**Hand-over after the visit: filling machine for paper milk packs**

The buyer is an integrator who fits out small dairies. He needs a machine that forms, fills and seals four-cornered paper milk packs from a reel, then lifts them to a packing table. He sets each one up for a single dairy. Volume is 12 a year.

- **Output:** packs of at least 35 ml, 65 a minute, eight hours a day. He wants to trim the speed 5% either way by hand.
- **Paper:** coated web 160 mm wide, on 76.3 mm cores, reels up to 440 mm across. Reel and spindle together load their supports with 350 N. Each end seal needs 2 kN.
- **Packing table:** its top is 700 mm above the floor.
- **Room, guards shut:** 3.2 m long, 1.3 m wide, 3.9 m high. At most 1,050 kg with a full reel, for the goods lift.
- **Floor:** wet, and falls 10 mm across the machine. The machine is rinsed by hand.
- **Access:** a fitter stands on top of the machine's body, 1,000 N.
- **Supplies:** 400 V three-phase, 2,250 W; air at 6 bar; milk at 0.5 bar; cooling water.
- **Upkeep:** the dairy has mechanics with hand tools and nobody for electronics. No programmable control.
- **Safety:** no finger may reach moving parts while it runs (EN ISO 13857).
- **Cost:** works cost of 45,000 euros or less.

We are a jobbing machine builder. We have turning, milling, grinding, sheet and plate work, welding, painting, a joinery bench and plastics printing. Foundries, forges, moulders, extruders, spring makers, platers and the usual component dealers supply the rest.

**Design reasoning**

**What the pack and the rate ask for**

A 160 mm web with an 8 mm lap makes a tube 152 mm round, 48 mm across, which flattens to 76 mm. Seals come every 70 mm, alternately at right angles, and each takes 12.5 mm. The 57.5 mm of tube between them give a height of √(57.5² − 38²) = 43 mm, so the pack holds 76² × 43 / 6 = 41 ml. At about 73 packs a minute that is 3 litres of milk a minute, and I size the filling line for 4.

The load cases are 2 kN on each seal, 350 N on the reel spindle, and 1,000 N on the deck.

**Height for the web, little floor**

The flat web needs a long run to curl without creasing. The 3.9 m ceiling allows a mast that ends 3,500 mm above the floor, with about 1.2 m between the turning roller and the forming ring. Two stainless columns, 55 by 4, stand 396 apart, so the web hangs between them. Raked struts brace them.

A reel at the mast head would shorten the paper's path, but someone would have to lift it above 3 m. I put its axis at 490 mm, in open saddles behind the cabinet.

**Two pairs of jaws take turns**

One pair would have to turn a quarter between packs and let go of the tube on its way back. Two fixed pairs at right angles avoid both. One grips and pulls down 70 mm while the other rises open.

Each pair is carried by a yoke on two ground 25 mm rods. A crank of 35 mm throw and an equal-armed lever move each yoke, and the two cranks stand 180° apart. One turn makes two packs.

**Squeezing with 2 kN**

An air cylinder acting directly needs 2,000 / 0.6 = 3,300 mm², a 65 mm bore, and its squeeze follows the supply pressure. I use two disc cams, which lift closers on the same rods. Rollers and ramps then press the jaw arms shut. On an inner arm the roller comes as near as 71 mm to the pivot and the jaw acts at 200 mm, so the roller carries up to 2 × 200 / 71 = 5.6 kN.

The ramps end in dwells, so a small timing error does not change the squeeze. One jaw of each pair has two 150 W heaters. The other has silicone strips and a knife. The knife's 32 mm piston gives 804 × 0.6 = 483 N, about 430 N after spring and seal.

**Torque from motor to crank**

- Yokes: 500 N each at 35 mm throw, about 36 N m together.
- Cams: about 370 N of spring and weight, rising at most 0.094 m per radian, 35 N m.
- Conveyor: an estimated 20 N m at half speed, 10 N m.

That is about 80 N m, plus a short peak, still to be measured, as the jaws squeeze. A 1.1 kW motor gives 7.4 N m. Through a 1.3:1 belt and a 30:1 worm at 70% efficiency, 200 N m reach the main shaft. A clutch slips at 180 N m. If all of that went down the crank chain, the pull would be 180 / 0.0406 = 4.4 kN, a quarter of an 08B chain's breaking load. The 40 mm shafts run in bought flange bearings.

A handwheel moves the motor 10 mm up or down, and a sprung pulley changes its radius to suit. This trims the speed by about 9% each way without electronics.

**Seam, level and stops without a controller**

Hot air from a 350 W heater melts the coating between the web's edges, and a sprung roller presses the lap. A water-cooled ring then sizes the tube. A float on the filling pipe works a rotary valve and holds the milk level, so no dosing has to be timed. Thermostats, relays and a cam switch do the rest. A feeler on the tube stops the machine if the paper tears.

**Lifting wet packs to the table**

Wet packs slide down the 27° inlet chute, so a plain belt would have to be shallow. At 20° it would fit: the 298 mm from the chute's end up to the table take 298 / tan 20° = 819 mm of floor. But milk from a leaking pack would run down it over the packs behind. Buckets keep the packs apart, drain, and can climb at 37°. There are 20 on a 40-link chain, geared to pass two for each turn of the main shaft.

The side plates are closed but for narrow slots: windows of 445 by 136 mm would save 3.8 kg, but leave the chains within reach from the side.

The conveyor stands on a pine trestle, which the integrator can trim or pack on site.

**Plate, one casting and paint**

A cast-iron cabinet with 12 mm walls would weigh about 118 kg more than 5 mm plate over the same 2.5 m². That takes the machine to about 1,060 kg with its reel, over the limit, and needs a large pattern for 12 a year. Laser-cut, bent and welded S235 it is.

The mast feet are cast in grey iron: each joins a column clamp to a raked strut socket. The cost aim also decides two materials. The cabinet is painted mild steel, with stainless mainly for the milk parts, jaws, columns, paper path and wet conveyor parts. The cams are cut from 450 HB wear plate, which needs no hardening afterwards.

**Leads and hoses that move**

Heater leads and PTFE air hoses hang in free loops from cleats in the front housing to each jaw. Snap-in bushes line most wall holes. A bush does not hold a cable, and a tug could reach the terminals. So glands grip the cables to the cam switch and the deck's boxes at the wall, and a clamp on the drive's upright holds the motor's. Copper lines carry grease from one nipple to the eight rod bushes.

**Building and reaching it**

The gear frame is built on the open base, and the cabinet is lowered over it. Yokes and closers enter from the front, and the rods drop through from above. Once the inner jaws hang level, their guides are drilled and reamed together with the yoke and dowelled. Front housing, drive, deck, mast, reel stand and conveyor follow. The side door and drive cover lift off their pins, and each has a guard switch.

**Against the brief**

The model below does not yet have the deck rail, the guards and the trestle's feet asked for here. All three hold up its release.

- *65 packs a minute:* met. 1,420 / 1.3 / 30 × 2 = 73, and about 66 at the slow end.
- *5% trim:* met at standstill, about 9%. The handwheel is inside the drive cover, whose switch stops the machine. If the buyer wants to trim while it runs, which he has still to be asked, the handwheel's shaft must be led out through the cover.
- *35 ml:* met, 41 ml with flat sides.
- *Paper and reel:* met. The discs are 490 mm across; the spindle's thread sees about 16 N/mm², or 48 with a notch factor of 3, and even S235 bears some 170 in rotating bending.
- *2 kN seal:* missed with equal shim packs. The inner pair presses with an estimated 1.3 kN and the outer with 2.7 kN. Each machine must be shimmed and measured.
- *Table at 700 mm:* met. A bucket tipped 27° past level has its lip at about 835 mm. The outlet chute is the integrator's.
- *Room:* met. 2,905 long, 1,137 wide with the cover shut, 3,500 high, or 3,640 with the deck's rail.
- *1,050 kg:* to be weighed. The design figure is 814 kg; adding up the groups gives nearer 921 kg, or 946 kg with a reel, which leaves 104 kg, about a tenth, for guards and a rail not yet drawn. Weigh the first one with them on.
- *Floor:* met for the fall, missed for the wet. The feet screw in 15 mm and out 14 mm. The trestle needs packing. Its pine sleepers stand straight on the wet floor and would rot, so they need plastic or stainless feet.
- *Deck:* missed for want of a rail; its strength is to be tested. At 400 mm off centre, 1,000 N × 115 mm over a 300 mm strip of the 6 mm plate gives 64 N/mm². Edges and steps need a load test. Nothing stops a fall, so the deck needs a guard rail that ends 1.1 m above the highest step, at 2,540 + 1,100 = 3,640 mm. A 300 N push at its top, 2 m above the deck, would put 600 / 115 × 64 = 334 N/mm² into the same 300 mm strip, and S235 yields at 235. So the rail must be stayed to the mast, with a gap at the back for the paper. Its posts, its stays and the fitter's way in still have to be worked out.
- *2,250 W:* met in running, about 1,600 W: 950 W of heaters, 80 × 3.8 / 0.7 / 0.7 = 620 W for the motor, and the controls. With the motor at full load it would be missed, at about 2,400 W. I have the motor's overload relay set on test, to trip when the draw stays above 2,250 W and yet carry normal running. It acts too slowly to stop short peaks, so the buyer must tell us what his supply bears for a moment.
- *Air, milk, water:* connected. Flows are to be tested.
- *Rinsing and eight-hour duty:* to be tested, above all the jaw rollers.
- *No programmable control:* met.
- *Fingers:* missed. The conveyor's side plates keep hands out, but not every finger: on the drive chain's side, two slots 14 and 16 mm wide are open below the tail bearing. The timing chain runs onto its wheel about 60 mm behind the upper one, where EN ISO 13857 asks for 120 mm, so both slots must be covered. The 17 mm air gaps under the cabinet's side and front walls call for the same 120 mm, but chains run about 58 mm away on the left, 100 mm on the right and 90 mm at the front, so the gaps need a fine grille. The buckets run open along the top, 71 mm out of the conveyor, and its chains lie open below them. Both can also be reached where packs enter and leave, and from below. Guards for these places have to clear the climbing and tipping buckets and let the packs through. The front recess is open above and below its bridge plate, so a hand can reach the jaws. It needs guards there before the machine may run, and they must leave the packs' way down open and a way in for threading.
- *45,000 euros:* not costed. Parts and hours must be priced before release, with the guards and rail. Welded plate, painted steel, cams without a hardening step, bought drive parts and the pine trestle serve it.

Known trade-offs: the crank chain's wear delays the yokes, so it must be re-pinned one step at 4° of lag. A spare jaw guide has to be reamed to its place; a trial must show whether the dairy's hand tools do for that. The feeler is held back by hand while the tube is threaded, so the recess guard needs a switch that keeps the jaws still while it is open.

design.py (build123d, millimetres) builds the pieces and their assembly, and ends with product, the parts list, where each made piece names the folder of its shop programs. Part 1 of 8:

FILE: design.py
"""Twin-column form, fill and seal machine for paper milk packs, with its bucket conveyor on a timber trestle.

x runs forward along the conveyor, y across the machine (the drive cover is on -y), z up from the floor."""

import math
from functools import cache

from build123d import *


# Materials and finishes
S235, DC01, C45, WEAR = "mild steel S235", "steel DC01", "steel C45", "wear steel 450 HB"
STAINLESS, BLADE, SPRING = "stainless steel 304", "stainless steel 420", "spring steel"
IRON, BRONZE, ALLOY, PINE = "cast iron", "phosphor bronze", "aluminium 6061-T6", "pine"
RUBBER, PTFE, PHENOLIC = "rubber NBR", "PTFE", "phenolic laminate"
WHITE, DARK, BLACK, PALE = "#ecebe6 paint", "#34373a paint", "black plastic", "#d9d7cf plastic"
CHROME, NICKEL, ZINC, BLACKENED, BRIGHT = "chrome", "nickel", "zinc steel", "blackened steel", "stainless steel"

# Fits and threads
SIDES = (-1, 1)
RUN, PRESS, LIGHT_PRESS = 0.04, 0.04, 0.028  # taken off a shaft that runs, added to one that is pressed in
PITCH = {3: 0.5, 4: 0.7, 5: 0.8, 6: 1, 8: 1.25, 10: 1.5, 12: 1.75, 16: 2, 24: 3}
CLEAR = {4: 4.5, 5: 5.5, 6: 6.6, 8: 9, 10: 11, 12: 13.5}
HEADS = {  # across and high
    "ISO4762": {4: (7, 4), 5: (8.5, 5), 6: (10, 6), 8: (13, 8), 10: (16, 10), 12: (18, 12)},
    "ISO4017": {5: (8, 3.5), 6: (10, 4), 8: (13, 5.3), 10: (16, 6.4), 12: (18, 7.5)},
    "ISO7045": {4: (8, 3.1), 5: (9.5, 3.7), 6: (12, 4.6)},
    "ISO10642": {d: (2.24 * d, 0.62 * d) for d in (4, 5, 6, 8)},
    "WOOD": {d: (2 * d, d / 2) for d in (5, 6)},
}
NUTS = {6: (10, 5.2), 8: (13, 6.8), 10: (16, 8.4), 12: (18, 10.8)}
WELD_NUTS = {6: (11, 5), 8: (14, 6.5), 10: (17, 8)}  # DIN 929
WASHERS = {6: (12, 1.6), 8: (16, 1.6), 10: (20, 2)}  # ISO 7089
WASHER = WASHERS[6][1]
SHOULDERS = {8: (13, 5.5, 6, 11), 13: (18, 9, 10, 15)}  # ISO 7379: head across and high, thread and its length

# Base
BACK, FRONT = -620, 25  # of base and cabinet
BASE_HALF, BASE_LOW, BASE_TOP = 556, 115, 180
BASE_HIGH = BASE_TOP - BASE_LOW
CHANNEL_WIDE, CHANNEL_WALL, END_THICK, FLOOR_THICK, RIB_THICK = 42, 5, 6, 8, 8
BASE_INSIDE = BASE_HALF - END_THICK
WEBS = (BACK + CHANNEL_WIDE, FRONT - CHANNEL_WIDE)
OUTRIGGER_Y, OUTRIGGER_END, OUTRIGGER_WIDE = 250, 500, 70
SIDE_FOOT_X, SIDE_FOOT_Y = -300, 515
FEET = [(x, s * y) for x, y in ((462, OUTRIGGER_Y), (-15, OUTRIGGER_Y), (SIDE_FOOT_X, SIDE_FOOT_Y), (-580, OUTRIGGER_Y)) for s in SIDES]
PAD_THICK, BOSS_D, BOSS_LOW, FOOT_D, FOOT_THREAD, FOOT_HIGH = 10, 42, 52, 95, 24, 90

# Cabinet and deck
HALF, WALL, CORNER, TOP, ROOF_THICK = 285, 5, 30, 1632, 8
INSIDE = HALF - WALL
VENT_X, VENT_HALF, VENT_HIGH = (-463, -85), 167, 17  # gaps under the walls
DRIVE_OPENING = (-545, -45, 280, 1033)
PANEL_X, PANEL_WIDE, PANEL_HIGH, PANEL_THICK, PANEL_LAP = -300, 504, 464, 2, 20
PANEL_Z = {-1: 1322, 1: 540}
PANEL_HOLES = [(u * (PANEL_WIDE / 2 - 10), v * (PANEL_HIGH / 2 - 10)) for u in (-1, 0, 1) for v in (-1, 0, 1) if u or v]
LUGS, LUG_THICK = [(x, s * 262) for x in (-545, -50) for s in SIDES], 12
JAW_WINDOW, TONGUE, PRONG_WINDOW = (790, 905), 120, (612, 1100, 206)  # ways for the yokes
DOCK_Y, DOCK_Z, DOCK_THICK = (150, 248), (200, 420), 6
NIPPLES = [(y, z) for y in (-123, -94) for z in (302, 337)]
COUPLERS = [(-66, 320), (-26, 322)]
GLANDS = [(180, 296), (180, 330)]
SIGHT_GLASS, BOSS_AT, BACK_SCREWS = (-178, 349), (-56, 1079), [(-82, 1606), (-2, 1606)]
SIGHT_SCREW, SIGHT_PORT, SIGHT_WINDOW, SIGHT_TAIL, GLASS_D, GLASS_AT = 62, 49, 42, 28, 14, 12
SIGHT_PORTS, RECESS_WAYS = [(SIGHT_GLASS[0], SIGHT_GLASS[1] + s * SIGHT_PORT) for s in SIDES], [(s * 42, 1585) for s in SIDES]
HOSE_TAIL, MILK_BORE = 20, 10
BARB_D, BARB_BORE, FEED_BARB_D, FEED_BARB_BORE = 5, 3, 7, 4.5  # tails for hose of 6 x 4, and for the air feed of 8 x 6
DECK_BACK, DECK_FRONT, DECK_HALF, DECK_THICK, DECK_RADIUS, RIM_THICK, RIM_HIGH = -663, 245, 560, 6, 75, 5, 20
DECK = TOP + DECK_THICK
DECK_BOXES = [(-215, -455), (-130, -375)]
CABLE_HOLE, HOSE_HOLE, DECK_BUSH, WALL_BUSH = (-20, -130), (-14, -88), 30, 16
TUBE_X, WEB_WIDE, WEB_LAP = 125, 160, 8  # axis of the paper tube; the web makes a tetrahedron that goes into a bucket
TUBE_D = (WEB_WIDE - WEB_LAP) / math.pi

# Front housing
NOSE, NOSE_HALF, NOSE_LOW, RECESS = 255, 272, 590, 116
RECESS_GAP = (765, 925)  # in the recess walls: the jaw carriers stay a finger's width from its edges
DRIP_LEDGE, BACK_RAIL = (584, 10), (-20, 25, 1110, 1570)
LEDGE, CROSSBAR_Z, LEDGE_TOP, SHELF_Z = 104, (900, 938), 1069, 1374
HATCH_X, HATCHES = (65, 235), ((637, 1062), (1102, 1610))
HATCH_SCREWS = [(x, z) for x in (57, 242) for z in (630, 1082, 1617)]
NOSE_LUGS = [(s * 243, z) for z in (617, 1590) for s in SIDES]
BRIDGE_THICK, BRIDGE_HALF, BRIDGE_Z, BRIDGE_WAIST = 8, 152, (752, 893), (765, 869)
BRIDGE_SCREWS = [(s * 140, z) for s in SIDES for z in (765, 809, 853)]
BRIDGE_PLUGS = [(s * 59, z) for s in SIDES for z in (785, 850)]
KNOB_AT = (198, 1139)
VALVE_PANELS, SHIELDS, VALVE_HOLES = (1125, 1385), (599, 928), 42
CABLE_WAY_Y, CABLE_WAY_Z, WAY_BUSH = 190, 165, 36
CABLE_WAYS = [(s * CABLE_WAY_Y, VALVE_PANELS[k] + CABLE_WAY_Z) for s, k in ((-1, 0), (-1, 1), (1, 0))]
VALVES, VALVE_PANEL_THICK, VALVE_FLANGE = [(110, 1200), (190, 1200)], 5, 4
DOOR_SWITCH = (205, -255)  # under the shelf
MANIFOLD_AT = (160, -225)

# Doors: sizes from the hinge line, as they stand shut
HINGE_D, HINGE_PIN, HINGE_LONG, BARREL = 12, 7, 30, 5  # BARREL: from the pin's axis to the door's edge
DOOR_HINGE, DOOR_Z, DOOR_WIDE, DOOR_THICK, DOOR_OPEN = (45, -NOSE_HALF - 6), (627, 1618), 194, 3, 84
SEAL_THICK, SEAL_SHUT, FLAG_THICK = 4.5, 4, 10  # the lip seal, free and squeezed
DOOR_HINGES, DOOR_LATCHES, CATCH_X = (740, 1500), (765, 1125, 1480), 183
COVER_HINGE, COVER_Z, COVER_AJAR = (-603, -HALF - 6), (212, 1052), 2.5
COVER_LONG, COVER_DEEP, COVER_THICK, COVER_RADIUS = 603, 281, 1.5, 8
COVER_HINGES, COVER_LATCHES, LOOP_PIVOT, LOOP_LIFT, CRANK_HOLE = (330, 930), (408, 843), (7.5, -40), 15, 28
COVER_RIBS, RIB_WIDE = (430, 850), 12

# Mast
COLUMN_X, COLUMN_Y, COLUMN_D, COLUMN_WALL, HEIGHT = 80, 198, 55, 4, 3500
CLAMP_R, CLAMP_HIGH, CLAMP_GAP, CLAMP_SEAT, SADDLE_DEEP, PLUG_HEAD = 47, 60, 0.75, 12, 42, 3
CLAMP_HOLES = [(s * 36, z) for s in SIDES for z in (-20, 20)]
SOCKET_TOP, LOWER_Z, UPPER_Z, HEAD_Z = 1987, 2158, 2566, 3453
FOOT_CLAMPS = (1742, SOCKET_TOP - CLAMP_HIGH / 2)
STRUT_D, STRUT_WALL, STRUT_LEAN, STRUT_AT, STRUT_IN, STRUT_LONG = 48, 3, 22.5, (-343, 1848), 70, 875
STRUT_BOSS, SOCKET_D, RAIL_HIGH, RAIL_THICK, CORE_D = 72, 48.5, 92, 34, 60
MAST_BOLTS = [(x, s * COLUMN_Y) for s in SIDES for x in (-410, -290, -150, -5)]  # from below
FOOT_TIE_X, FOOT_TIE_TOP = (30, 50), 1720
FOOT_TIE_SCREWS = [(40, s * 90) for s in SIDES]
RING_SEAT_SCREWS = [(s * 28, 1680) for s in SIDES]
COLLAR_D, COLLAR_LONG, ARM_THICK, LOWER_ARM_END, TIE_D = 64, 56, 30, -48, 25
ARM_SCREWS, GLAND_PLATE, EDGE_GUIDE_Y = [(-35, -17), (-35, 17)], (125, 2500, 2590), 30
BAR_THICK, LOWER_BAR_X, UPPER_BAR_X = 20, 10, 4
STEPS = {-1: 2297, 1: 2015}  # tread heights on the left and the right strut
TOP_TREAD, TOP_COLLAR_LOW = 2530, -56
U_BOLT, U_PLATE, U_WIDE = 8, 8, 86
HEAD_PLATE_X, HEAD_THICK, STAY_D, BRACE_LOW, BRACE_HIGH, BRACE_Z = -325, 20, 20, 3135, 3395, 3122
WEB_BRAKE, TOP_ROLLER, ROLLER_D = (-392, 3461), (-350, 3430), 32
TRACK_FALL, TRACK_SEAT, TRACK_WALL, AXLE_D, TURNING_HALF = 2, 38, 5, 10, 90
CROSS_RODS, CROSS_D, GUIDE_D, GUIDE_Y, GUIDE_LONG = (3022, 2440), 12, 8, 66, 870
GUIDE_TOPS, GUIDE_LEAN, GUIDE_OFFSET, RING_D = {-1: 48, 1: 180}, 2.8, 14, 72
FORMER_Z, FORMER_HALF, FORMER_THICK, FORMER_SCREWS, SHELF_TOP = (2030, 2275), 37, 20, 22, 2196
VALVE_X, VALVE_SEAT, VALVE_OUTLET, VALVE_LIFT, VALVE_PITCH, ELBOW_SCREWS = 44, 2560, (100, 2528), 3, 1.5, 13
PLUG_Z, PLUG_D, PLUG_BORE, PLUG_SQUARE, FLOAT_SWING, FLOAT_LEVER_Y = 2482, 26, 6, 8, 15, (-21, -18)
COCK_X, COCK_Z, COCK_OUTLET, COCK_PLUG, COCK_TAIL = 8, 2018, 2098, 12, 26

# Forming, seaming and filling parts, which are changed with the pack's size
RING_BORE, RING_OUTSIDE, RING_THICK, RING_MOUTH, RING_SLIT, RING_BACK, CLOSED_RING_Z = 49, 62, 12, 4, 14, FOOT_TIE_X[1] + 10, 1654
SPLIT_RING_SCREWS, CLOSED_RING_SCREWS = [(80, s * 28) for s in SIDES], [(s * 12, CLOSED_RING_Z + RING_THICK / 2) for s in SIDES]
SHELF_GALLERY, RING_GALLERY = (66, 44), (88, 22)  # x and half length of the cooling water's cross holes
JET_Z, JET_D, NOZZLE_X, HEATER_D, HEATER_LONG, HEATER_HEAD = 2228, 6, 88, 8, 60, 12
IDLER_D, IDLER_PIN, IDLER_STACK, FORK_THICK, FORK_BACK, STEM_BORE, SEAM_SPRING = 24, 8, 12, 15, 59, 8.1, (12, 1.4)
SEAM_X, SEAM_Z = round(TUBE_X - TUBE_D / 2 + 0.3, 1), SHELF_TOP - RING_THICK - FORK_THICK / 2 - 0.2  # where the seam's two rollers meet
MANDREL_D, MANDREL_Z, COUNTER_D, COUNTER_WIDE, COUNTER_SLOT = 47, (2164, 2208), 16, 10, (10.4, 7.4)
COUNTER_SEAT = 3.98  # reamed tight for a 4 m6 dowel
PIPE_D, PIPE_Z, PIPE_GRIP = 12, (1000, 2508), 12
FLOAT_D, FLOAT_Z, FLOAT_ROD_D, FLOAT_ROD_Y, FLOAT_THREAD, HOOK_BEND, HOOK_LONG = 40, (1012, 1212), 3, -13.5, 8, 4.5, 8
FLOAT_RISE = 2 * (TUBE_X - VALVE_X) * math.tan(math.radians(FLOAT_SWING))

# Roller head in the recess
SPINDLE_AT, SPINDLE_TOP, GUIDE_LOW, HEAD_BLOCK = (147, 70), 1762, 1578, (120, 205, 36, 106, 1274, 1382)
GUIDE_SCREWS = [(SPINDLE_AT[0] + u, SPINDLE_AT[1]) for u in (-22, 22)]
FEELER_AXLE, FEELER_LEAN, GUARD_LONG, GUARD_LEAN = (226, 1329), 14, 305, 3.4
HEAD_ROD, HEAD_ROD_D, HEAD_TRAVEL, HEAD_LUG, HEAD_SHEET, HEAD_CHEEK_Y, NUT_FLANGE, NUT_HIGH = (187, 92), 12, (-10, 20), 15, 3, 21, 6, 27
HEAD_LUGS = (HEAD_BLOCK[4] - HEAD_SHEET + HEAD_TRAVEL[0] - HEAD_LUG, HEAD_BLOCK[5] + HEAD_SHEET + HEAD_TRAVEL[1])
NUT_SCREWS, HOOD_SCREWS, HEAD_CHEEK_SCREWS = [(SPINDLE_AT[0], SPINDLE_AT[1] + s * 21) for s in SIDES], [(194, 46), (194, 62)], [(181, 1368), (181, 1286)]
BARREL_Y, FEELER_Y, BLADE_THICK, FEELER_TIP, BLADE_SCREWS = (46, 96), (-8, 2), 12, (-52, 124), [(-14, v) for v in (-46, 30, 70, 110)]
FEELER_SCREWS = [(sum(BARREL_Y) / 2, FEELER_AXLE[1] + s * 28) for s in SIDES]
FEELER_STOP, FEELER_SWING, FEELER_HOOK, FEELER_ANCHOR, FEELER_SPRING, TUBE_SWITCH = (48, 200), 9.5, (-30, 20), (198, 1282), (9, 1, 6), (164, 1325)
FEELER_RIDE = 8  # degrees by which a sound tube holds the arm off its stop

# Reel stand
REEL, REEL_D, REEL_SHAFT, REEL_MOUTH = (-945, 490), 490, 30, 150
CONE, CONE_LONG, DISC_THICK = (73, 76.8), 30, 3  # bites 0.25 into a 3 inch core of 76.3
JOURNAL, SADDLE_THICK, CONE_THREAD, DRAG_THREAD, DRAG_THICK, DRAG_SPRING, DRAG_FLAT = 20, 10, 24, 12, 6, (28, 3.5, 28), 8.5
REEL_SIDE, REEL_THICK, REEL_Z, REEL_BACK, REEL_BAR = 130, 8, (245, 842), -1005, (-985, 822)
REEL_KNOB = (-990, 716)
REEL_BOLTS = [(s * 160, z) for s in SIDES for z in (290, 800)]

# Motor, belt and reducer, as (x, z) where an axis runs across the machine
MAIN, DRIVE_Y, WORM_CENTRES, WORM_RATIO = (-260, 945), -440, 80, 30
WORM_Z = MAIN[1] - WORM_CENTRES
MOTOR_X, MOTOR_Z, MOTOR_HIGH, BELT_X, DRIVE_SHAFT = -320, 574, 90, -140, 24
PULLEY_R, VARIATOR_R, BELT_THICK, BELT_WIDE, BELT_ANGLE, ROOT_GAP = 94, 71, 10, 26, 30, 4  # the radii under the belt
REDUCER_FOOT, REDUCER_SHIM, SHELF_THICK, UPRIGHT_X, SLIDE_LOW = 790, 3, 10, (-390, -200), 385
REDUCER_SEAT = REDUCER_FOOT - REDUCER_SHIM
REDUCER_BOLTS = [(MAIN[0] + u, DRIVE_Y + v) for u in (-65, 65) for v in (-52, 52)]
MOTOR_BOLTS = [(MOTOR_X + u, DRIVE_Y + v) for u in (-50, 50) for v in (-70, 70)]  # IEC frame 90S
MOTOR_FOOT, MOTOR_FOOT_THICK, MOTOR_END = MOTOR_Z - MOTOR_HIGH, 14, 156
SLIDE_BOLTS, SLIDE_PIN, SLIDE_TRAVEL = [(MOTOR_X + s * 38, z) for s in SIDES for z in (410, 453)], 13, 10
JACK, JACK_Z, SLIDE_LUG_Z, JACK_LOW, JACK_LONG = (MOTOR_X, -363), (350, 365), (405, 420), 294, 160
CLUTCH_Y, CLUTCH_D, CLUTCH_PIN = (-330, -232), 80, -249

# Gear frame
CHEEK_IN, CHEEK_THICK, CHEEK_FOOT, CHEEK_TOP = 85, 12, BASE_TOP + LUG_THICK, 1120
CHEEK_OUT = CHEEK_IN + CHEEK_THICK
CHEEK_BOLTS = [(x, s * 122) for s in SIDES for x in (-540, -130)]
BIG_SHAFT, SHAFT, MAIN_ENDS = 40, 25, (-266, 245)
HOUSINGS = {40: (143.5, 102, 17, 38.5, 54.2, 52, 12), 25: (99, 70, 16, 30, 38.8, 34, 10)}  # FYTB 40 and 25: bolt centres, boss, flange, housing, overall, collar, bolt
THROW, LEVER, LEVER_Y, LEVER_THICK = 35, 226, 185, 12
CRANK = (-525, 440)
PIVOT = (CRANK[0] + LEVER, CRANK[1])
COUNTER, COUNTER_ENDS = (-200, 322.5), (-232, 224)  # at the centres of a 134-link chain
CHAIN_PITCH, SMALL, LARGE = 12.7, 20, 50  # ISO 606 08B, and the sprockets' teeth
CRANK_CHAIN_Y, DOWN_CHAIN_Y, OUT_CHAIN_Y, SPROCKET_PIN = -10, -222, 215, 16
CHAIN_WAY = (OUT_CHAIN_Y - 12, OUT_CHAIN_Y + 12, 264, 374)
TENSIONER_WIDE, TENSIONER_HOLES, RIDER_D, RIDER_OFF, TENSIONER_POST = 20, [(-18, 40), (18, 40)], 52, 31.92, 16
ROLLER, ROLLER_WIDE, ROLLER_STAND = 32, 14, 0.6  # needle cam follower
ROLLER_BASE = ROLLER_WIDE / 2 + ROLLER_STAND
CAM_PIVOT, CAM_ARM, TIP_ARM = (-460, 1050), 200, 345
SPRING_X, ANCHOR_Z, ANCHOR_D, POST_D, POST_END = -118, {"inner": 452, "outer": 222}, 20, 10, 7  # the closers' springs pull plumb under the tip rollers
HANGER_X, HANGER_FACE, HANGER_SCREWS, TAB_WIDE, POST_DROP = (-97, -77), 55.5, (-126, -104), 20, 28
CAM_Y, CAM_THICK, HUB_LONG, HUB_D, CAM_SCREW_R, CAM_LEVER_Y, SPRING_Y = 42, 12, 23, 80, 31, 56, 26
ROD_X, ROD_Y, ROD_Z = -45, {"inner": 150, "outer": 220}, (415, 1205)
BEAMS, BEAM_SCREWS, BEAM_DOWEL = (540, CHEEK_TOP), (-128, -95), -111.5
BUSH_D, BUSH_LONG, BUSH_PRESS, OIL_HOLE, FITTING_LONG = 35, 45, 0.07, 38, 12
CLOSER_BUSH, CLOSER_BUSH_LONG, CLOSER_SPAN, GUIDE_TUBE = 32, 20, 120, (42, 6)  # two bushes on each rod, so that a closer cannot cock
PLATE, PLATE_X, PLATE_HALF, STIFF_X = 20, (-72, -18), 246, 8
TOOLING_HOLES = [(ROD_X, y) for y in (-110, 110)]

# Yokes and jaws. Drawn at mid-stroke: the inner pair shut and going down, the outer pair open and going up
JAW_Z, JAW_HALF, JAW_HIGH, JAW_DEEP, JAW_GAP, NOSE_HIGH = 845, 51, 24, 25, 0.3, 15
JAW_BACK, CARRIER_BACK, BOW_BACK, JAW_SCREWS, PAD_SCREW, PAD_HIGH = 55, 69, 79, 24, (19, 32), 6
SHIM = 2  # sets the squeeze of the seal strips
ANVIL_FACE, STRIP_Z, STRIP_FLOOR, STRIP_HIGH = 1.5, (2.25, 6.25), 4.3, 6  # two plies of 0.3 squeeze the strips by a third, to 2 kN; they bed round the overlap
SLIT, KNIFE_WAY, SLIT_DEEP, KNIFE_STROKE, KNIFE_PIN = 2.2, 4.5, 12, 10, 20.5  # the knife's own slit, in its jaw and its rod, and the one that it enters
ELEMENT_AT, ELEMENT_Y, ELEMENT_SCREW, LEAD_SLOT = (9, 6.8), (-42, 38), -39, 4
AIR_BORE, AIR_FLOOR, AIR_HIGH, AIR_PORT, PISTON_X, PISTON_SEAT, KNIFE_ROD, SPIGOT = 32, 50, 36, (47, 12), 35, 46, 8, 6  # 6 bar give 480 N, of which spring and seal take 50
RING_LEAD, RING_LEAD_ANGLE, RING_LEAD_ROUND = 1.5, 20, 0.5  # the cylinder's lead-in for its piston ring, ISO 3601-2
LINK_THICK, LINK_PLAY, LINK_PIN, LINK_END, ROLLER_AT, PIN_AT, PIN_OUT = 12, 0.1, 13, 14, 75, 150, 62
GROUND = 0.2  # taken off the thickness of a plate whose faces run
ARM_GROUND, CARRIER_THICK, LINK_BUSH, LINK_BUSH_LONG = LINK_THICK - GROUND, PLATE - GROUND, 15, 10
WEDGE_THICK, WEDGE_ANGLE, WEDGE_DWELL, WEDGE_BLEND, WEDGE_SCREWS = 12, 45, 18.6, 24, (78, 100)
INNER_ARM, INNER_ARM_Y, INNER_SWING, ROLLER_OUT, PRESS_DROP, PIN_IN = 200, 180, 16, 45, 38, 13
ARM_TOOLING = [(0, 35), (-2, 175)]
KNEE_AT, KNEE_BLEND = 100, 26  # a press arm's dwell runs into its ramp so gently that the spring holds it to the roller
STEM, GUIDE_AT, GUIDE_PLATE_SCREWS, GUIDE_DOWELS, GUIDE_PLAY = 12, 145, (136, 154), (-5, 5), 0.05
OUTER_ARM, OUTER_ARM_X, OUTER_SWING, BOW_HALF = 180, 48, 18.3, 138
OVERLAP, RAMP = 3, 52  # crank degrees: a pair is fully shut before the handover, having met the paper 12 earlier; it opens or shuts
OVERLIFT = 4  # a closer runs on along the dwell at mid-grip, where a worn crank chain would cost it most
OVERDROP, LAND_BLEND = 4, 20  # and along a second dwell while its open pair passes the other, so that the chain's timing cannot change the opening
PASSING, SINK = 15, 30  # crank degrees: it stays there to each side of mid-stroke; it sinks or rises

# Electrics but for the switches on the outside
BOX_X, BOX_Z, BOX_BACK, BOX_THICK = (-528, -82), (1132, 1548), 112, 1.5  # a shut switch box, let into the right wall
BOX_FRAME, FRAME_THICK, LID_SEAL, LID_SQUEEZE, LID_THICK = 26, 5, 2, 0.4, 2
LID_Y = HALF + FRAME_THICK + LID_SEAL - LID_SQUEEZE + LID_THICK
LID_SCREWS = [(x, z) for i, x in enumerate((BOX_X[0] - 14, sum(BOX_X) / 2, BOX_X[1] + 14)) for j, z in enumerate((BOX_Z[0] - 14, sum(BOX_Z) / 2, BOX_Z[1] + 14)) if (i, j) != (1, 1)]
FRAME_SCREWS = [(x, z) for x in (BOX_X[0] + 60, BOX_X[1] - 60) for z in (BOX_Z[0] - 14, BOX_Z[1] + 14)]
ENTRY_X, ENTRY_Z, ENTRY_THICK, ENTRY_SCREWS = [-485 + 22.5 * k for k in range(17)], 1520, 8, (-510, -100)
BOARD_X, BOARD_Z, BOARD_Y, BOARD_THICK = (-522, -88), (1145, 1485), 127, 5
BOARD_SCREWS = [(x, z) for x in (BOARD_X[0] + 12, BOARD_X[1] - 12) for z in (BOARD_Z[0] + 12, BOARD_Z[1] - 12)]
APPARATUS = {  # wide, high, deep, and the places on the plate
    "Transformer": (150, 120, 135, [(-420, 1235)]),
    "Contactor": (55, 100, 95, [(-305, 1235), (-243, 1235)]),
    "Stop relay": (45, 90, 100, [(-185, 1235)]),
    "Fuse block": (80, 70, 60, [(-410, 1400)]),
    "Low-volt fuses": (40, 90, 60, [(-135, 1235)]),
    "Thermostat": (60, 70, 80, [(-330, 1400), (-265, 1400), (-200, 1400)]),
    "Terminal strip": (40, 110, 40, [(-480, 1400), (-140, 1400)]),
}
BUTTON_X, BUTTONS, REAR_STOP, KNOB_D = -110, {"stop": 1420, "start": 1360, "inch": 1310, "heat": 1260}, (-220, 1400), 10
GUARD_SWITCH, GUARD_HOLES, DECK_CONDUIT, CAM_SWITCH_HOLES = (-22.5, 700), 22, (-130, 1590), 52
TIMER_HOLE, TIMER_FLANGE, MOTOR_WAY, MOTOR_BUSH = (-205, 1030), 7, (-290, 715), 30
SUPPLY_X, LEAD_X, CLEAT_Z, CLEAT_OFF = (-120, -140), (175, 210), 1082, 14

# Conveyor: s runs up the slope from the bend in the top edge, t square to it
SLOPE, SLOPE_AT, PLATE_BACK, SKID_TOP = 37, (712, 595), 315, 140
PLATE_OUT, PLATE_THICK, RIM_WIDE = 178, 4, 32
PLATE_IN = PLATE_OUT - PLATE_THICK
NOSE_S, NOSE_RADIUS, FINGER_T, NOTCH, BELLY_T = 862, 100, -522, (520, 836, -305), -518
TAKE_UP_WINDOW = (702, 780, -191, -20)
PLATE_SLOTS = [(571, 585, 212, 300), (572, 640, 153, 169), (911, 962, 208, 224)]
LIFT_PIN, LIFT_SCREW = (800, 505), (760, 518)
LINK_PITCH, WHEEL_TEETH, RUN_LINKS, BARREL_D = 66.27, 8, 16, 22  # H78 offset-link chain
LINKS = 2 * RUN_LINKS + WHEEL_TEETH
HEAD_ST = (748, -121)
TAIL_ST = (HEAD_ST[0] - RUN_LINKS * LINK_PITCH, HEAD_ST[1])
BUCKET_LONG, BUCKET_WIDE, BUCKET_HIGH, BUCKET_THICK, BUCKET_SEAT, BUCKET_SCREWS = 78, 78, 88, 1.2, 17, 27
BUCKET_LIP, BUCKET_SKIRT, INPUT_TEETH, TIMING_TEETH = 12, 64, 16, 38
SPACERS, SPACER_D = [(-150, -121), (118, -131), (620, -94)], 20
TRACK_Y, WHEEL_Y, WHEEL_PIN, TIMING_Y = (2, 12), -6, -24, 108
TRACK_WINDOW, TRACK_HOLES = (260, 600), (-50, 45, 195)
TAKE_UP_THICK, TAKE_UP_SCREWS, JACK_LUG = 15, [(s, t) for s in (682, 799) for t in (-185, -62)], (657, 150)
TAKE_UP = (-5, 6)  # the head shaft's travel: back to join the chain, forward as it wears
CHUTE_FROM, CHUTE_TO, CHUTE_BAR, CHUTE_WIDE, CHUTE_THICK = (85, 540), (361, 402), 275, 89, 1.5  # 27 degrees, down which a wet pack slides
CHUTE_SIDE, CHEEK_END, CHUTE_STAY = 30, (490, 490), 20  # its sides run on beside the buckets
RIDER_ST, RIDER_LEAN = (-160, -224), 9  # a sprung tensioner keeps the timing chain taut wherever the head shaft stands
FOOT_HOLES = [(400, 175), (440, 175), (680, 175), (720, 175)]
TIE_Z, TIE_THICK, TIE_BOLTS = 220, 5, (345, 395)
TIE_SCREWS = [(y, TIE_Z) for y in (213, 233)]
GUARD_POSTS, GUARD_BACK, GUARD_Y, GUARD_Z, GUARD_ENDS = [(350, 314), (625, 314)], 195, 244, (256, 382), (FRONT + DOCK_THICK + 2, 645)

# Trestle
TIMBER, SKID_X, SKID_Y, SLEEPER_X, SLEEPER_HIGH = (75, 50), (400, 1680), 120, (542, 1527), 65
POST_X, POST_Y, RAIL_Z, RIM_SCREWS = 1533, 145, 690, (470, 900)


# ---- Sketches and features

WAY = {"X": Vector(1, 0, 0), "Y": Vector(0, 1, 0), "Z": Vector(0, 0, 1)}
FACING = {"+Z": Rot(0, 0, 0), "-Z": Rot(180, 0, 0), "+X": Rot(0, 90, 0), "-X": Rot(0, -90, 0), "+Y": Rot(-90, 0, 0), "-Y": Rot(90, 0, 0)}
CENTRE = ((0, 0),)


def across(axis, along):
    """The sketch plane square to an axis. Its coordinates are (y, z), (x, z) or (x, y)."""
    return {"X": Plane.YZ.offset(along), "Y": Plane.XZ.offset(-along), "Z": Plane.XY.offset(along)}[axis]


def outline(*corners):
    """A sketch through (u, v) or (u, v, corner radius)."""
    with BuildSketch() as sketch:
        Polygon(*[c[:2] for c in corners], align=None)
        for u, v, radius in (c for c in corners if len(c) == 3):
            fillet(sketch.vertices().sort_by_distance((u, v, 0))[0], radius)
    return sketch.sketch


def mirrored(*half):
    """Corners on +u, followed by their mirror images."""
    return [*half, *[(-c[0], *c[1:]) for c in reversed(half)]]


def mirrored_v(*half):
    """Corners on +v, followed by their mirror images."""
    return [*half, *[(c[0], -c[1], *c[2:]) for c in reversed(half)]]


def window(u0, u1, v0, v1, radius=0):
    return outline(*[(u, v, radius) if radius else (u, v) for u, v in ((u0, v0), (u1, v0), (u1, v1), (u0, v1))])


def slot(a, b, wide):
    """A round-ended bar or slot from centre a to centre b."""
    with BuildSketch() as sketch:
        with Locations(((a[0] + b[0]) / 2, (a[1] + b[1]) / 2)):
            SlotCenterToCenter(math.dist(a, b), wide, rotation=math.degrees(math.atan2(b[1] - a[1], b[0] - a[0])))
    return sketch.sketch


def wrap(*wheels):
    """The outline round circles (u, v, radius), which are given anticlockwise."""
    normals = [math.degrees(math.atan2(b[1] - a[1], b[0] - a[0]) - math.acos((a[2] - b[2]) / math.dist(a[:2], b[:2]))) for a, b in zip(wheels, wheels[1:] + wheels[:1])]
    with BuildSketch() as sketch:
        with BuildLine():
            arcs = [CenterArc((u, v), r, normals[k - 1], (normals[k] - normals[k - 1]) % 360) for k, (u, v, r) in enumerate(wheels)]
            for a, b in zip(arcs, arcs[1:] + arcs[:1]):
                Line(a @ 1, b @ 0)
        make_face()
    return sketch.sketch


def loop(apart, first, second):
    """The outline round two circles of these radii, one at the origin and one further along u."""
    return wrap((0, 0, first), (apart, 0, second))


def folded(path, thick, radius):
    """The section of a bent strip that lies left of the path. A corner may name its own inner radius."""
    points = [Vector(p[:2]) for p in path]
    lefts = [WAY["Z"].cross(b - a).normalized() for a, b in zip(points, points[1:])]
    this, other = [path[0]], [tuple(points[0] + lefts[0] * thick)[:2]]
    for corner, point, a, b in zip(path[1:], points[1:], lefts, lefts[1:]):
        inner, turns_left = corner[2] if len(corner) == 3 else radius, a.cross(b).Z > 0
        this.append((point.X, point.Y, inner + thick * turns_left))
        other.append((*tuple(point + (a + b) * (thick / (1 + a.dot(b))))[:2], inner + thick * (not turns_left)))
    return outline(*this, path[-1], tuple(points[-1] + lefts[-1] * thick)[:2], *reversed(other))


def slab(axis, a, b, sketch, mode=Mode.ADD):
    extrude(across(axis, min(a, b)) * sketch, abs(b - a), dir=WAY[axis], mode=mode)


def cut(axis, a, b, *sketches):
    for sketch in sketches:
        slab(axis, a, b, sketch, Mode.SUBTRACT)


def block(x0, x1, y0, y1, z0, z1, mode=Mode.ADD):
    slab("Z", z0, z1, window(x0, x1, y0, y1), mode)


def rod(axis, d, a, b, places=CENTRE, mode=Mode.ADD):
    with BuildSketch() as sketch:
        with Locations(*places):
            Circle(d / 2)
    slab(axis, a, b, sketch.sketch, mode)


def drill(axis, d, a, b, places=CENTRE):
    rod(axis, d, a, b, places, Mode.SUBTRACT)


def hexagon(flats, a, b, mode=Mode.ADD):
    with BuildSketch() as sketch:
        RegularPolygon(flats / 2, 6, major_radius=False)
    slab("Z", a, b, sketch.sketch, mode)


def turned(profile, axis="Z", places=CENTRE, mode=Mode.ADD):
    """Revolves a profile of (radius, height along the axis) at each place."""
    with BuildPart() as body:
        revolve(Plane.XZ * outline(*profile), Axis.Z)
    add([Pos(across(axis, 0).from_local_coords(p)) * FACING["+" + axis] * body.part for p in places], mode=mode)


def shaft(d, a, b, axis="Z", lead=1):
    """A round bar with a lead-in at each end."""
    r = d / 2
    turned([(0, a), (r - lead, a), (r, a + lead), (r, b - lead), (r - lead, b), (0, b)], axis)


def sleeve(d, bore, a, b, lead=0.5):
    """A ring along z with its edges broken."""
    r, q = d / 2, bore / 2
    turned([(q, a + lead), (q + lead, a), (r - lead, a), (r, a + lead), (r, b - lead), (r - lead, b), (q + lead, b), (q, b - lead)])


def blind(axis, d, mouth, depth, places=CENTRE):
    """A drilled hole that ends in the drill's point; a negative depth runs against the axis."""
    end = mouth + depth
    turned([(0, mouth), (d / 2, mouth), (d / 2, end), (0, end + math.copysign(0.3 * d, depth))], axis, places, Mode.SUBTRACT)


def tapped(axis, d, mouth, depth, places=CENTRE, pitch=None):
    """A blind metric thread, drilled three pitches deeper."""
    pitch = pitch or PITCH[d]
    way, core = math.copysign(1, depth), round(d - pitch + 0.01, 1)
    end, floor = mouth + depth, mouth + depth + way * 3 * pitch
    turned([(0, mouth), (d / 2, mouth), (d / 2, end), (core / 2, end), (core / 2, floor), (0, floor + way * 0.3 * core)], axis, places, Mode.SUBTRACT)


def sunk(axis, d, mouth, depth, places=CENTRE, head=2.24):
    """A clearance hole for a countersunk screw."""
    r, q = head * d / 2, CLEAR[d] / 2
    turned([(0, mouth), (r, mouth), (q, mouth + math.copysign(r - q, depth)), (q, mouth + depth), (0, mouth + depth)], axis, places, Mode.SUBTRACT)


def grid(us, vs):
    return [(u, v) for u in us for v in vs]


def both(size, about=0):
    return about - size, about + size


def polar(radius, angle):
    return radius * math.cos(math.radians(angle)), radius * math.sin(math.radians(angle))


# ---- Places and lists

PLACES, SOLIDS, USES = {}, {}, {}
HERE = [Location()]


def at(way, x, y, z):
    """A place whose z axis points the given way."""
    return Pos(x, y, z) * FACING[way]


def out(side, x, y, z):
    """A place at y on that side of the machine, whose z axis points outward."""
    return at("+Y" if side > 0 else "-Y", x, side * y, z)


def inward(side, x, y, z):
    return at("-Y" if side > 0 else "+Y", x, side * y, z)


def half_turn(side):
    return Rot(0, 0, 0 if side > 0 else 180)


def placed(name, piece, places, also=None):
    """A piece at its places; also lists its further uses, each with a name that stands for those copies."""
    PLACES[name] = []
    for use, lot in {name: places, **(also or {})}.items():
        USES[use] = [f"{name}-{len(PLACES[name]) + k + 1}" for k in range(len(lot))]
        PLACES[name] += lot
    SOLIDS[name] = [place * piece for place in PLACES[name]]
    return SOLIDS[name]


def copies(*names):
    """Every copy of a piece's or a use's name; a name with a number, or with several ("Pin-1,3"), gives just those."""
    found = []
    for name in names:
        use, _, numbers = (name, "", "") if name in USES else name.rpartition("-")
        found += [f"{use}-{k}" if use in PLACES else USES[use][int(k) - 1] for k in numbers.split(",")] if numbers else USES[use]
    return found


def place_of(copy):
    piece, _, number = copy.rpartition("-")
    return PLACES[piece][int(number) - 1]


@cache
def solid_of(copy):
    piece, _, number = copy.rpartition("-")
    solid = SOLIDS[piece][int(number) - 1]
    return solid, solid.bounding_box(optimal=False)


def joined(how, first, *others):
    """A join between each copy of the first piece and those copies of the others that it touches."""
    def touch(a, b):
        (one, p), (two, q) = solid_of(a), solid_of(b)
        return all(lo < hi + 0.3 for lo, hi in zip((*p.min, *q.min), (*q.max, *p.max))) and one.distance_to(two) < 0.3
    return [[a, b, how] for a in copies(first) for b in copies(*others) if touch(a, b)]


def put(way, *names, travel=120):
    """Steps of the order. The way is a vector, "out" or "in" across the machine, or "own": along each copy's z axis."""
    steps = []
    for name in names:
        ways = {}
        for copy in [name] if name[0] == "@" else copies(name):
            if way == "own":
                vector = Plane(place_of(copy)).z_dir
            elif way in ("out", "in"):
                vector = WAY["Y"] * math.copysign(1, solid_of(copy)[1].center().Y * (1 if way == "out" else -1))
            else:
                vector = Vector(way)
            ways.setdefault(tuple(round(v, 5) + 0 for v in vector), []).append(copy)
        steps += [{"put": these, "from": list(vector), "travel": travel} for vector, these in ways.items()]
    return steps


def fit(*names, travel=70):
    """Screws, pins and nuts go in along their own axes."""
    return put("own", *names, travel=travel)


def via(copy, lift, *points):
    """A screw's way in: from outside through these points, and last so far along its own axis. None keeps a coordinate."""
    here = place_of(copy).position
    path, here = [Plane(place_of(copy)).z_dir * lift], here + Plane(place_of(copy)).z_dir * lift
    for goal in points:
        goal = Vector(*(h if g is None else g for g, h in zip(goal, here)))
        path, here = path + [goal - here], goal
    return {"put": [copy], "path": [[round(v, 4) for v in move] for move in path if move.length > 0.01]}


def unit(way, *names, travel=120):
    """The parts of one bought unit go in together."""
    return [{"put": copies(*names), "from": list(way), "travel": travel}]


def group(name, first, *steps):
    return [{"group": name, "steps": [{"put": [first] if first[0] == "@" else copies(*first) if isinstance(first, tuple) else copies(first)}, *sum(steps, [])]}]


def point(place):
    return [round(v, 4) for v in place.position]


def hinge(name, on, moves, copy, axis, span=None, kind="hinge", **more):
    """A joint through the origin of a copy."""
    return {"name": name, "type": kind, "on": on, "moves": moves, "at": point(place_of(*copies(copy))), "axis": list(axis), **({"range": list(span)} if span else {}), **more}


def slide(*args, **more):
    return hinge(*args, kind="slide", **more)


def pinned(first, second, copy, axis, **more):
    return {"between": [first, second], "at": point(place_of(*copies(copy))), "axis": list(axis), **more}


def cable(d, finish, *points):
    """A smooth run through (x, y, z) on the frame, or (body, x, y, z)."""
    spots = [Vector(*p[-3:]) for p in points]
    legs = [(b - a).normalized() for a, b in zip(spots, spots[1:])]
    ways = [(a + b).normalized() for a, b in zip(legs[:1] + legs, legs + legs[-1:])]
    return {"d": d, "finish": finish, "through": [[p[0] if len(p) == 4 else "frame", [round(v, 1) for v in spot], [round(v, 3) for v in way]] for p, spot, way in zip(points, spots, ways)]}


def coiled(centre, axis, radius, start, turns, climb):
    """Points of a hank of cable, four to a turn."""
    return [tuple(Vector(centre) + across(axis, climb * k / 4).from_local_coords(polar(radius, start + 90 * k))) for k in range(round(4 * turns) + 1)]


def made(folder, material, finish, **more):
    return {"folder": folder, "material": material, "finish": finish, **more}

def bought(name, finish, grams, *threads, material="steel"):
    return {"bought": name, "finish": finish, "material": material, "grams": grams, **({"threads": list(threads)} if threads else {})}


def male(d, start, end, pitch=None):
    return {"male": True, "d": d, "pitch": pitch or PITCH[d], "from": list(start), "to": list(end)}


def female(d, start, end, pitch=None):
    return {**male(d, start, end, pitch), "male": False}


# ---- Standard parts


@cache
def make_screw(standard, d, length):
    head, high = HEADS[standard][d]
    tip = [(0, -length), (0.25, -length), (d / 2, 1.2 * d - length)] if standard == "WOOD" else [(0, -length), (d / 2 - 0.5, -length), (d / 2, 0.5 - length)]
    with BuildPart() as p:
        if standard in ("ISO10642", "WOOD"):
            turned([*tip, (d / 2, -high), (head / 2, 0), (0, 0)])
            hexagon(0.6 * d, -0.4 * d, 0, Mode.SUBTRACT)
        elif standard == "ISO4017":
            turned([*tip, (d / 2, 0), (0, 0)])
            hexagon(head, 0, high)
        elif standard == "ISO7045":
            turned([*tip, (d / 2, 0), (head / 2, 0), (head / 2, 0.45 * high), (0.3 * head, high), (0, high)])
            cut("Z", high / 2, high, window(*both(0.25 * head), -0.5, 0.5), window(-0.5, 0.5, *both(0.25 * head)))
        else:
            turned([*tip, (d / 2, 0), (head / 2, 0), (head / 2, 0.9 * high), (0.45 * head, high), (0, high)])
            hexagon(0.78 * d, 0.45 * high, high, Mode.SUBTRACT)
    return p.part


@cache
def make_set_screw(d, length):
    with BuildPart() as p:
        turned([(0, -length), (d / 2 - 0.6, -length), (d / 2, 0.6 - length), (d / 2, 0), (0, 0)])
        hexagon(d / 2, -d / 2, 0, Mode.SUBTRACT)
    return p.part


@cache
def make_nut(d):
    flats, high = NUTS[d]
    with BuildPart() as p:
        hexagon(flats, 0, high)
        drill("Z", d, 0, high)
    return p.part


@cache
def make_lock_nut(d):
    flats, high = NUTS[d]
    with BuildPart() as p:
        hexagon(flats, 0, high)
        turned([(0, high), (0.47 * flats, high), (0.4 * flats, high + 0.3 * d), (0, high + 0.3 * d)])
        drill("Z", d, 0, 2 * high)
    return p.part


@cache
def make_washer(d):
    outside, thick = WASHERS[d]
    with BuildPart() as p:
        rod("Z", outside, 0, thick)
        drill("Z", d + (0.4 if d < 10 else 0.5), 0, thick)
    return p.part


@cache
def weld_nut(d):
    flats, high = WELD_NUTS[d]
    with BuildPart() as p:
        hexagon(flats, 0, high)
        drill("Z", d, 0, high)
    return p.part


def as_weld_nut(d):
    return f"weld nut DIN 929 M{d}", "steel", round(d ** 3 / 100), female(d, (0, 0, 0), (0, 0, WELD_NUTS[d][1]))


@cache
def coiled_pin(d, long):
    """ISO 8750, as driven; free, it is 3 to 8% over its hole."""
    with BuildPart() as p:
        sleeve(d + PRESS, 0.62 * d, 0, long, d / 20)
    return p.part


@cache
def dowel(d, long):
    """ISO 2338, m6."""
    with BuildPart() as p:
        shaft(d + 0.01, 0, long, lead=d / 10)
    return p.part


@cache
def shoulder_screw(d, long):
    (head, high, thread, deep), r = SHOULDERS[d], (d - RUN) / 2
    with BuildPart() as p:
        turned([(0, -deep), (thread / 2 - 0.5, -deep), (thread / 2, 0.5 - deep), (thread / 2, 0), (r, 0), (r, long), (head / 2, long), (head / 2, long + high - 0.8), (head / 2 - 0.8, long + high), (0, long + high)])
        hexagon(d // 2, long + 0.45 * high, long + high, Mode.SUBTRACT)
    return p.part


def as_shoulder_screw(d, long, grams):
    _, _, thread, deep = SHOULDERS[d]
    return f"shoulder screw ISO 7379 {d} x {long}, M{thread}, stainless", BRIGHT, grams, male(thread, (0, 0, 0), (0, 0, -deep))


# ---- Base


def make_base_channel():
    with BuildPart() as p:
        slab("Y", *both(BASE_INSIDE), window(0, CHANNEL_WIDE, *both(BASE_HIGH / 2)))
        cut("Y", *both(BASE_INSIDE), window(CHANNEL_WALL, CHANNEL_WIDE, *both(BASE_HIGH / 2 - CHANNEL_WALL)))
    return p.part


def make_base_end():
    with BuildPart() as p:
        block(BACK, FRONT, *both(END_THICK / 2), BASE_LOW, BASE_TOP)
    return p.part


def make_floor_plate():
    with BuildPart() as p:
        block(*WEBS, *both(BASE_INSIDE), -FLOOR_THICK, 0)
        drill("Z", 8, -FLOOR_THICK, 0, LUGS + CHEEK_BOLTS)
    return p.part


def make_base_rib():
    with BuildPart() as p:
        block(*WEBS, *both(RIB_THICK / 2), BASE_LOW, BASE_TOP - FLOOR_THICK)
    return p.part


def make_foot_rib():
    with BuildPart() as p:
        block(*both(RIB_THICK / 2), OUTRIGGER_Y + RIB_THICK / 2, BASE_INSIDE, BASE_LOW, BASE_TOP - FLOOR_THICK)
    return p.part


def make_outrigger_web():
    with BuildPart() as p:
        block(WEBS[1] + CHANNEL_WALL, OUTRIGGER_END, *both(END_THICK / 2), BASE_LOW + CHANNEL_WALL, BASE_TOP - CHANNEL_WALL)
    return p.part


def make_outrigger_flange():
    with BuildPart() as p:
        block(FRONT, OUTRIGGER_END, *both(OUTRIGGER_WIDE / 2), 0, CHANNEL_WALL)
    return p.part


def make_foot_pad():
    with BuildPart() as p:
        block(*both(OUTRIGGER_WIDE / 2), *both(OUTRIGGER_WIDE / 2), -PAD_THICK, 0)
    return p.part


def make_foot_boss():
    with BuildPart() as p:
        rod("Z", BOSS_D, BOSS_LOW, BASE_LOW - PAD_THICK)
        drill("Z", FOOT_THREAD, BOSS_LOW, BASE_LOW - PAD_THICK)
    return p.part


def make_levelling_foot():
    r, stem = FOOT_D / 2, FOOT_THREAD / 2
    with BuildPart() as p:
        turned([(0, 0), (r, 0), (r, 10, 4), (stem + 6, 16), (stem, 16), (stem, FOOT_HIGH), (0, FOOT_HIGH)])
        hexagon(27, 16, 27)
    return p.part


# ---- Cabinet


def make_corner_strip():
    with BuildPart() as p:
        slab("Z", BASE_TOP, TOP, folded([(0, -CORNER), (0, 0), (-CORNER, 0)], WALL, 6))
    return p.part


def side_wall(side):
    """A side wall about y = 0, with its air gap and the opening behind its screwed panel."""
    skin = both(WALL / 2)
    block(BACK + CORNER, FRONT - CORNER, *skin, BASE_TOP, TOP)
    cut("Y", *skin, window(*VENT_X, BASE_TOP - 10, BASE_TOP + VENT_HIGH, 8))
    cut("Y", *skin, window(*both(PANEL_WIDE / 2 - PANEL_LAP, PANEL_X), *both(PANEL_HIGH / 2 - PANEL_LAP, PANEL_Z[side]), 10))
    drill("Y", 5, *skin, [(PANEL_X + u, PANEL_Z[side] + v) for u, v in PANEL_HOLES])
    return skin


def make_left_wall():
    with BuildPart() as p:
        skin = side_wall(-1)
        cut("Y", *skin, window(*DRIVE_OPENING, 6))
        drill("Y", 4, *skin, [(GUARD_SWITCH[0], z) for z in both(GUARD_HOLES, GUARD_SWITCH[1])])
        drill("Y", WALL_BUSH, *skin, [DECK_CONDUIT])
    return p.part


def box_outline(grown, radius):
    return window(BOX_X[0] - grown, BOX_X[1] + grown, BOX_Z[0] - grown, BOX_Z[1] + grown, radius)


def make_right_wall():
    with BuildPart() as p:
        skin = side_wall(1)
        drill("Y", 62, *skin, [MAIN])
        drill("Y", 5, *skin, [(x, MAIN[1]) for x in both(CAM_SWITCH_HOLES, MAIN[0])])
        cut("Y", *skin, box_outline(2, 3))
        drill("Y", 4, *skin, FRAME_SCREWS)
        drill("Y", WALL_BUSH, *skin, [TIMER_HOLE])
    return p.part


def make_back_wall():
    with BuildPart() as p:
        block(0, WALL, *both(HALF - CORNER), BASE_TOP, TOP)
        cut("X", 0, WALL, window(*both(VENT_HALF), BASE_TOP - 10, BASE_TOP + VENT_HIGH, 8))
        drill("X", CLEAR[10], 0, WALL, REEL_BOLTS)
        drill("X", 22.5, 0, WALL, [REAR_STOP])
    return p.part


def make_lower_front():
    edge, (low, _, wide) = HALF - CORNER, PRONG_WINDOW
    with BuildPart() as p:
        slab("X", -WALL, 0, outline(*mirrored((edge, BASE_TOP), (edge, JAW_WINDOW[0]), (wide, JAW_WINDOW[0]), (wide, low, 8), (TONGUE, low, 8), (TONGUE, JAW_WINDOW[0]))))
        cut("X", -WALL, 0, window(*both(VENT_HALF), BASE_TOP - 10, BASE_TOP + VENT_HIGH, 8), window(*CHAIN_WAY, 6))
        drill("X", 10, -WALL, 0, NIPPLES)
        drill("X", 16, -WALL, 0, COUPLERS)
        drill("X", 17, -WALL, 0, GLANDS)
        drill("X", 9, -WALL, 0, SIGHT_PORTS)
        drill("X", CLEAR[6], -WALL, 0, TIE_SCREWS)
        drill("X", CLEAR[8], -WALL, 0, NOSE_LUGS[:2])
    return p.part


def make_upper_front():
    edge, high = HALF - CORNER, PRONG_WINDOW[1]
    with BuildPart() as p:
        slab("X", -WALL, 0, outline(*mirrored((TONGUE, JAW_WINDOW[1]), (TONGUE, high, 8), (edge, high), (edge, TOP))))
        drill("X", CLEAR[8], -WALL, 0, [*NOSE_LUGS[2:], BOSS_AT])
        drill("X", 5, -WALL, 0, BACK_SCREWS)
        drill("X", WAY_BUSH, -WALL, 0, CABLE_WAYS)
        drill("X", WALL_BUSH, -WALL, 0, RECESS_WAYS)
    return p.part


def make_roof_plate():
    with BuildPart() as p:
        slab("Z", -ROOF_THICK, 0, window(BACK + WALL, FRONT - WALL, *both(INSIDE), 6))
        cut("Z", -ROOF_THICK, 0, window(-540, -110, -150, 150, 40))
        drill("Z", 30, -ROOF_THICK, 0, [(ROD_X, s * y) for y in ROD_Y.values() for s in SIDES if (s, y) != (-1, ROD_Y["inner"])])
        cut("Z", -ROOF_THICK, 0, slot((ROD_X, -ROD_Y["inner"]), CABLE_HOLE, DECK_BUSH + 4))
        drill("Z", CLEAR[12], -ROOF_THICK, 0, MAST_BOLTS)
        drill("Z", DECK_BUSH + 4, -ROOF_THICK, 0, [HOSE_HOLE])
    return p.part


def make_cabinet_lug():
    with BuildPart() as p:
        block(-25, 25, -14, INSIDE - LUGS[1][1], 0, LUG_THICK)
        drill("Z", CLEAR[8], 0, LUG_THICK)
    return p.part


def make_side_panel():
    with BuildPart() as p:
        slab("Z", 0, PANEL_THICK, window(*both(PANEL_WIDE / 2), *both(PANEL_HIGH / 2), 4))
        drill("Z", CLEAR[5], 0, PANEL_THICK, PANEL_HOLES)
    return p.part


def make_left_dock():
    with BuildPart() as p:
        slab("X", 0, DOCK_THICK, window(-DOCK_Y[1], -DOCK_Y[0], *DOCK_Z, 3))
        drill("X", 4, 0, DOCK_THICK, [(SIGHT_GLASS[0], z) for z in both(SIGHT_SCREW, SIGHT_GLASS[1])])
        drill("X", 9, 0, DOCK_THICK, SIGHT_PORTS)
    return p.part


def make_right_dock():
    with BuildPart() as p:
        slab("X", 0, DOCK_THICK, window(*DOCK_Y, *DOCK_Z, 3))
        cut("X", 0, DOCK_THICK, window(*CHAIN_WAY, 6))
        drill("X", 16, 0, DOCK_THICK, GLANDS)
        drill("X", 6, 0, DOCK_THICK, TIE_SCREWS)
    return p.part


FLOW_GLASS = "water flow sight glass 140 in a channel guard, with rear hose tails"


def make_sight_glass():
    ports, neck = grid(both(SIGHT_PORT), (0,)), 15 - SIGHT_TAIL
    with BuildPart() as p:  # the water rises through the glass on its way to the closed ring
        slab("X", -70, 70, outline(*mirrored((18, 0), (18, 22, 1.5), (14, 22), (14, 4))))
        for side in SIDES:
            slab("X", side * SIGHT_WINDOW, side * (SIGHT_PORT + 7), window(-14, 14, 4, 21))
        turned([(0, 0), (4, 0), (4, neck), *barbs(BARB_D, neck, 3, -5), (0, -SIGHT_TAIL)], "Z", ports)
        drill("Z", BARB_BORE, -SIGHT_TAIL, GLASS_AT, ports)
        drill("X", 6, *both(SIGHT_PORT + 3), [(0, GLASS_AT)])
        drill("X", GLASS_D, *both(SIGHT_WINDOW + 3), [(0, GLASS_AT)])
        drill("Z", CLEAR[4], 0, 4, grid(both(SIGHT_SCREW), (0,)))
    return p.part


def make_sight_tube():
    with BuildPart() as p:
        rod("X", GLASS_D, *both(SIGHT_WINDOW + 3), [(0, GLASS_AT)])
        drill("X", GLASS_D - 4, *both(SIGHT_WINDOW + 3), [(0, GLASS_AT)])
    return p.part


def barbs(d, start, count, pitch=5):
    """The corners of a hose tail's ridges; a negative pitch runs against the axis."""
    return [corner for k in range(count) for corner in ((d / 2, start + k * pitch), (d / 2 - min(d / 10, 0.8), start + (k + 1) * pitch))]


def make_water_nipple():
    with BuildPart() as p:
        turned([(0, -HOSE_TAIL), *barbs(BARB_D, -WALL, 3, -5)[::-1], (5, -WALL), (5, 0), (4.5, 0), (4.5, 12), *barbs(11, 12, 4), (0, 32)])
        hexagon(15, 0, 6)
        drill("Z", BARB_BORE, -HOSE_TAIL, 0)
        drill("Z", 4, 0, 32)
    return p.part


def make_air_coupler():
    with BuildPart() as p:
        turned([(0, -HOSE_TAIL), *barbs(FEED_BARB_D, -WALL, 3, -5)[::-1], (8, -WALL), (8, 12), (11, 12), (11, 18), (10, 19), (10, 27), (11, 28), (11, 34), (8, 34), (8, 38), (0, 38)])
        hexagon(22, 0, 8)
        drill("Z", FEED_BARB_BORE, -HOSE_TAIL, 20)
        drill("Z", 12, 20, 38)
    return p.part


def make_milk_coupler():
    with BuildPart() as p:
        turned([(0, -HOSE_TAIL), *barbs(13, -WALL, 3, -5)[::-1], (8, -WALL), (8, 0), (20, 0), (20, 5, 2), (7, 5), (7, 20), *barbs(17, 20, 4), (0, 40)])
        hexagon(24, 5, 14)
        drill("Z", MILK_BORE, -HOSE_TAIL, 40)
    return p.part


def hose_fitting(thread, flats, d, long, bore, neck=WALL):
    with BuildPart() as p:
        turned([(0, -neck), (thread / 2, -neck), (thread / 2, 0), (d / 2, 0), (d / 2, long - 2), (d / 2 - 2, long), (0, long)])
        hexagon(flats, 0, 6)
        drill("Z", bore, -neck, long)
    return p.part


def make_blanking_boss():
    with BuildPart() as p:
        turned([(4.5, 0), (29, 0), (29, 13), (27, 15), (20, 15), (20, 8), (4.5, 8)])
    return p.part
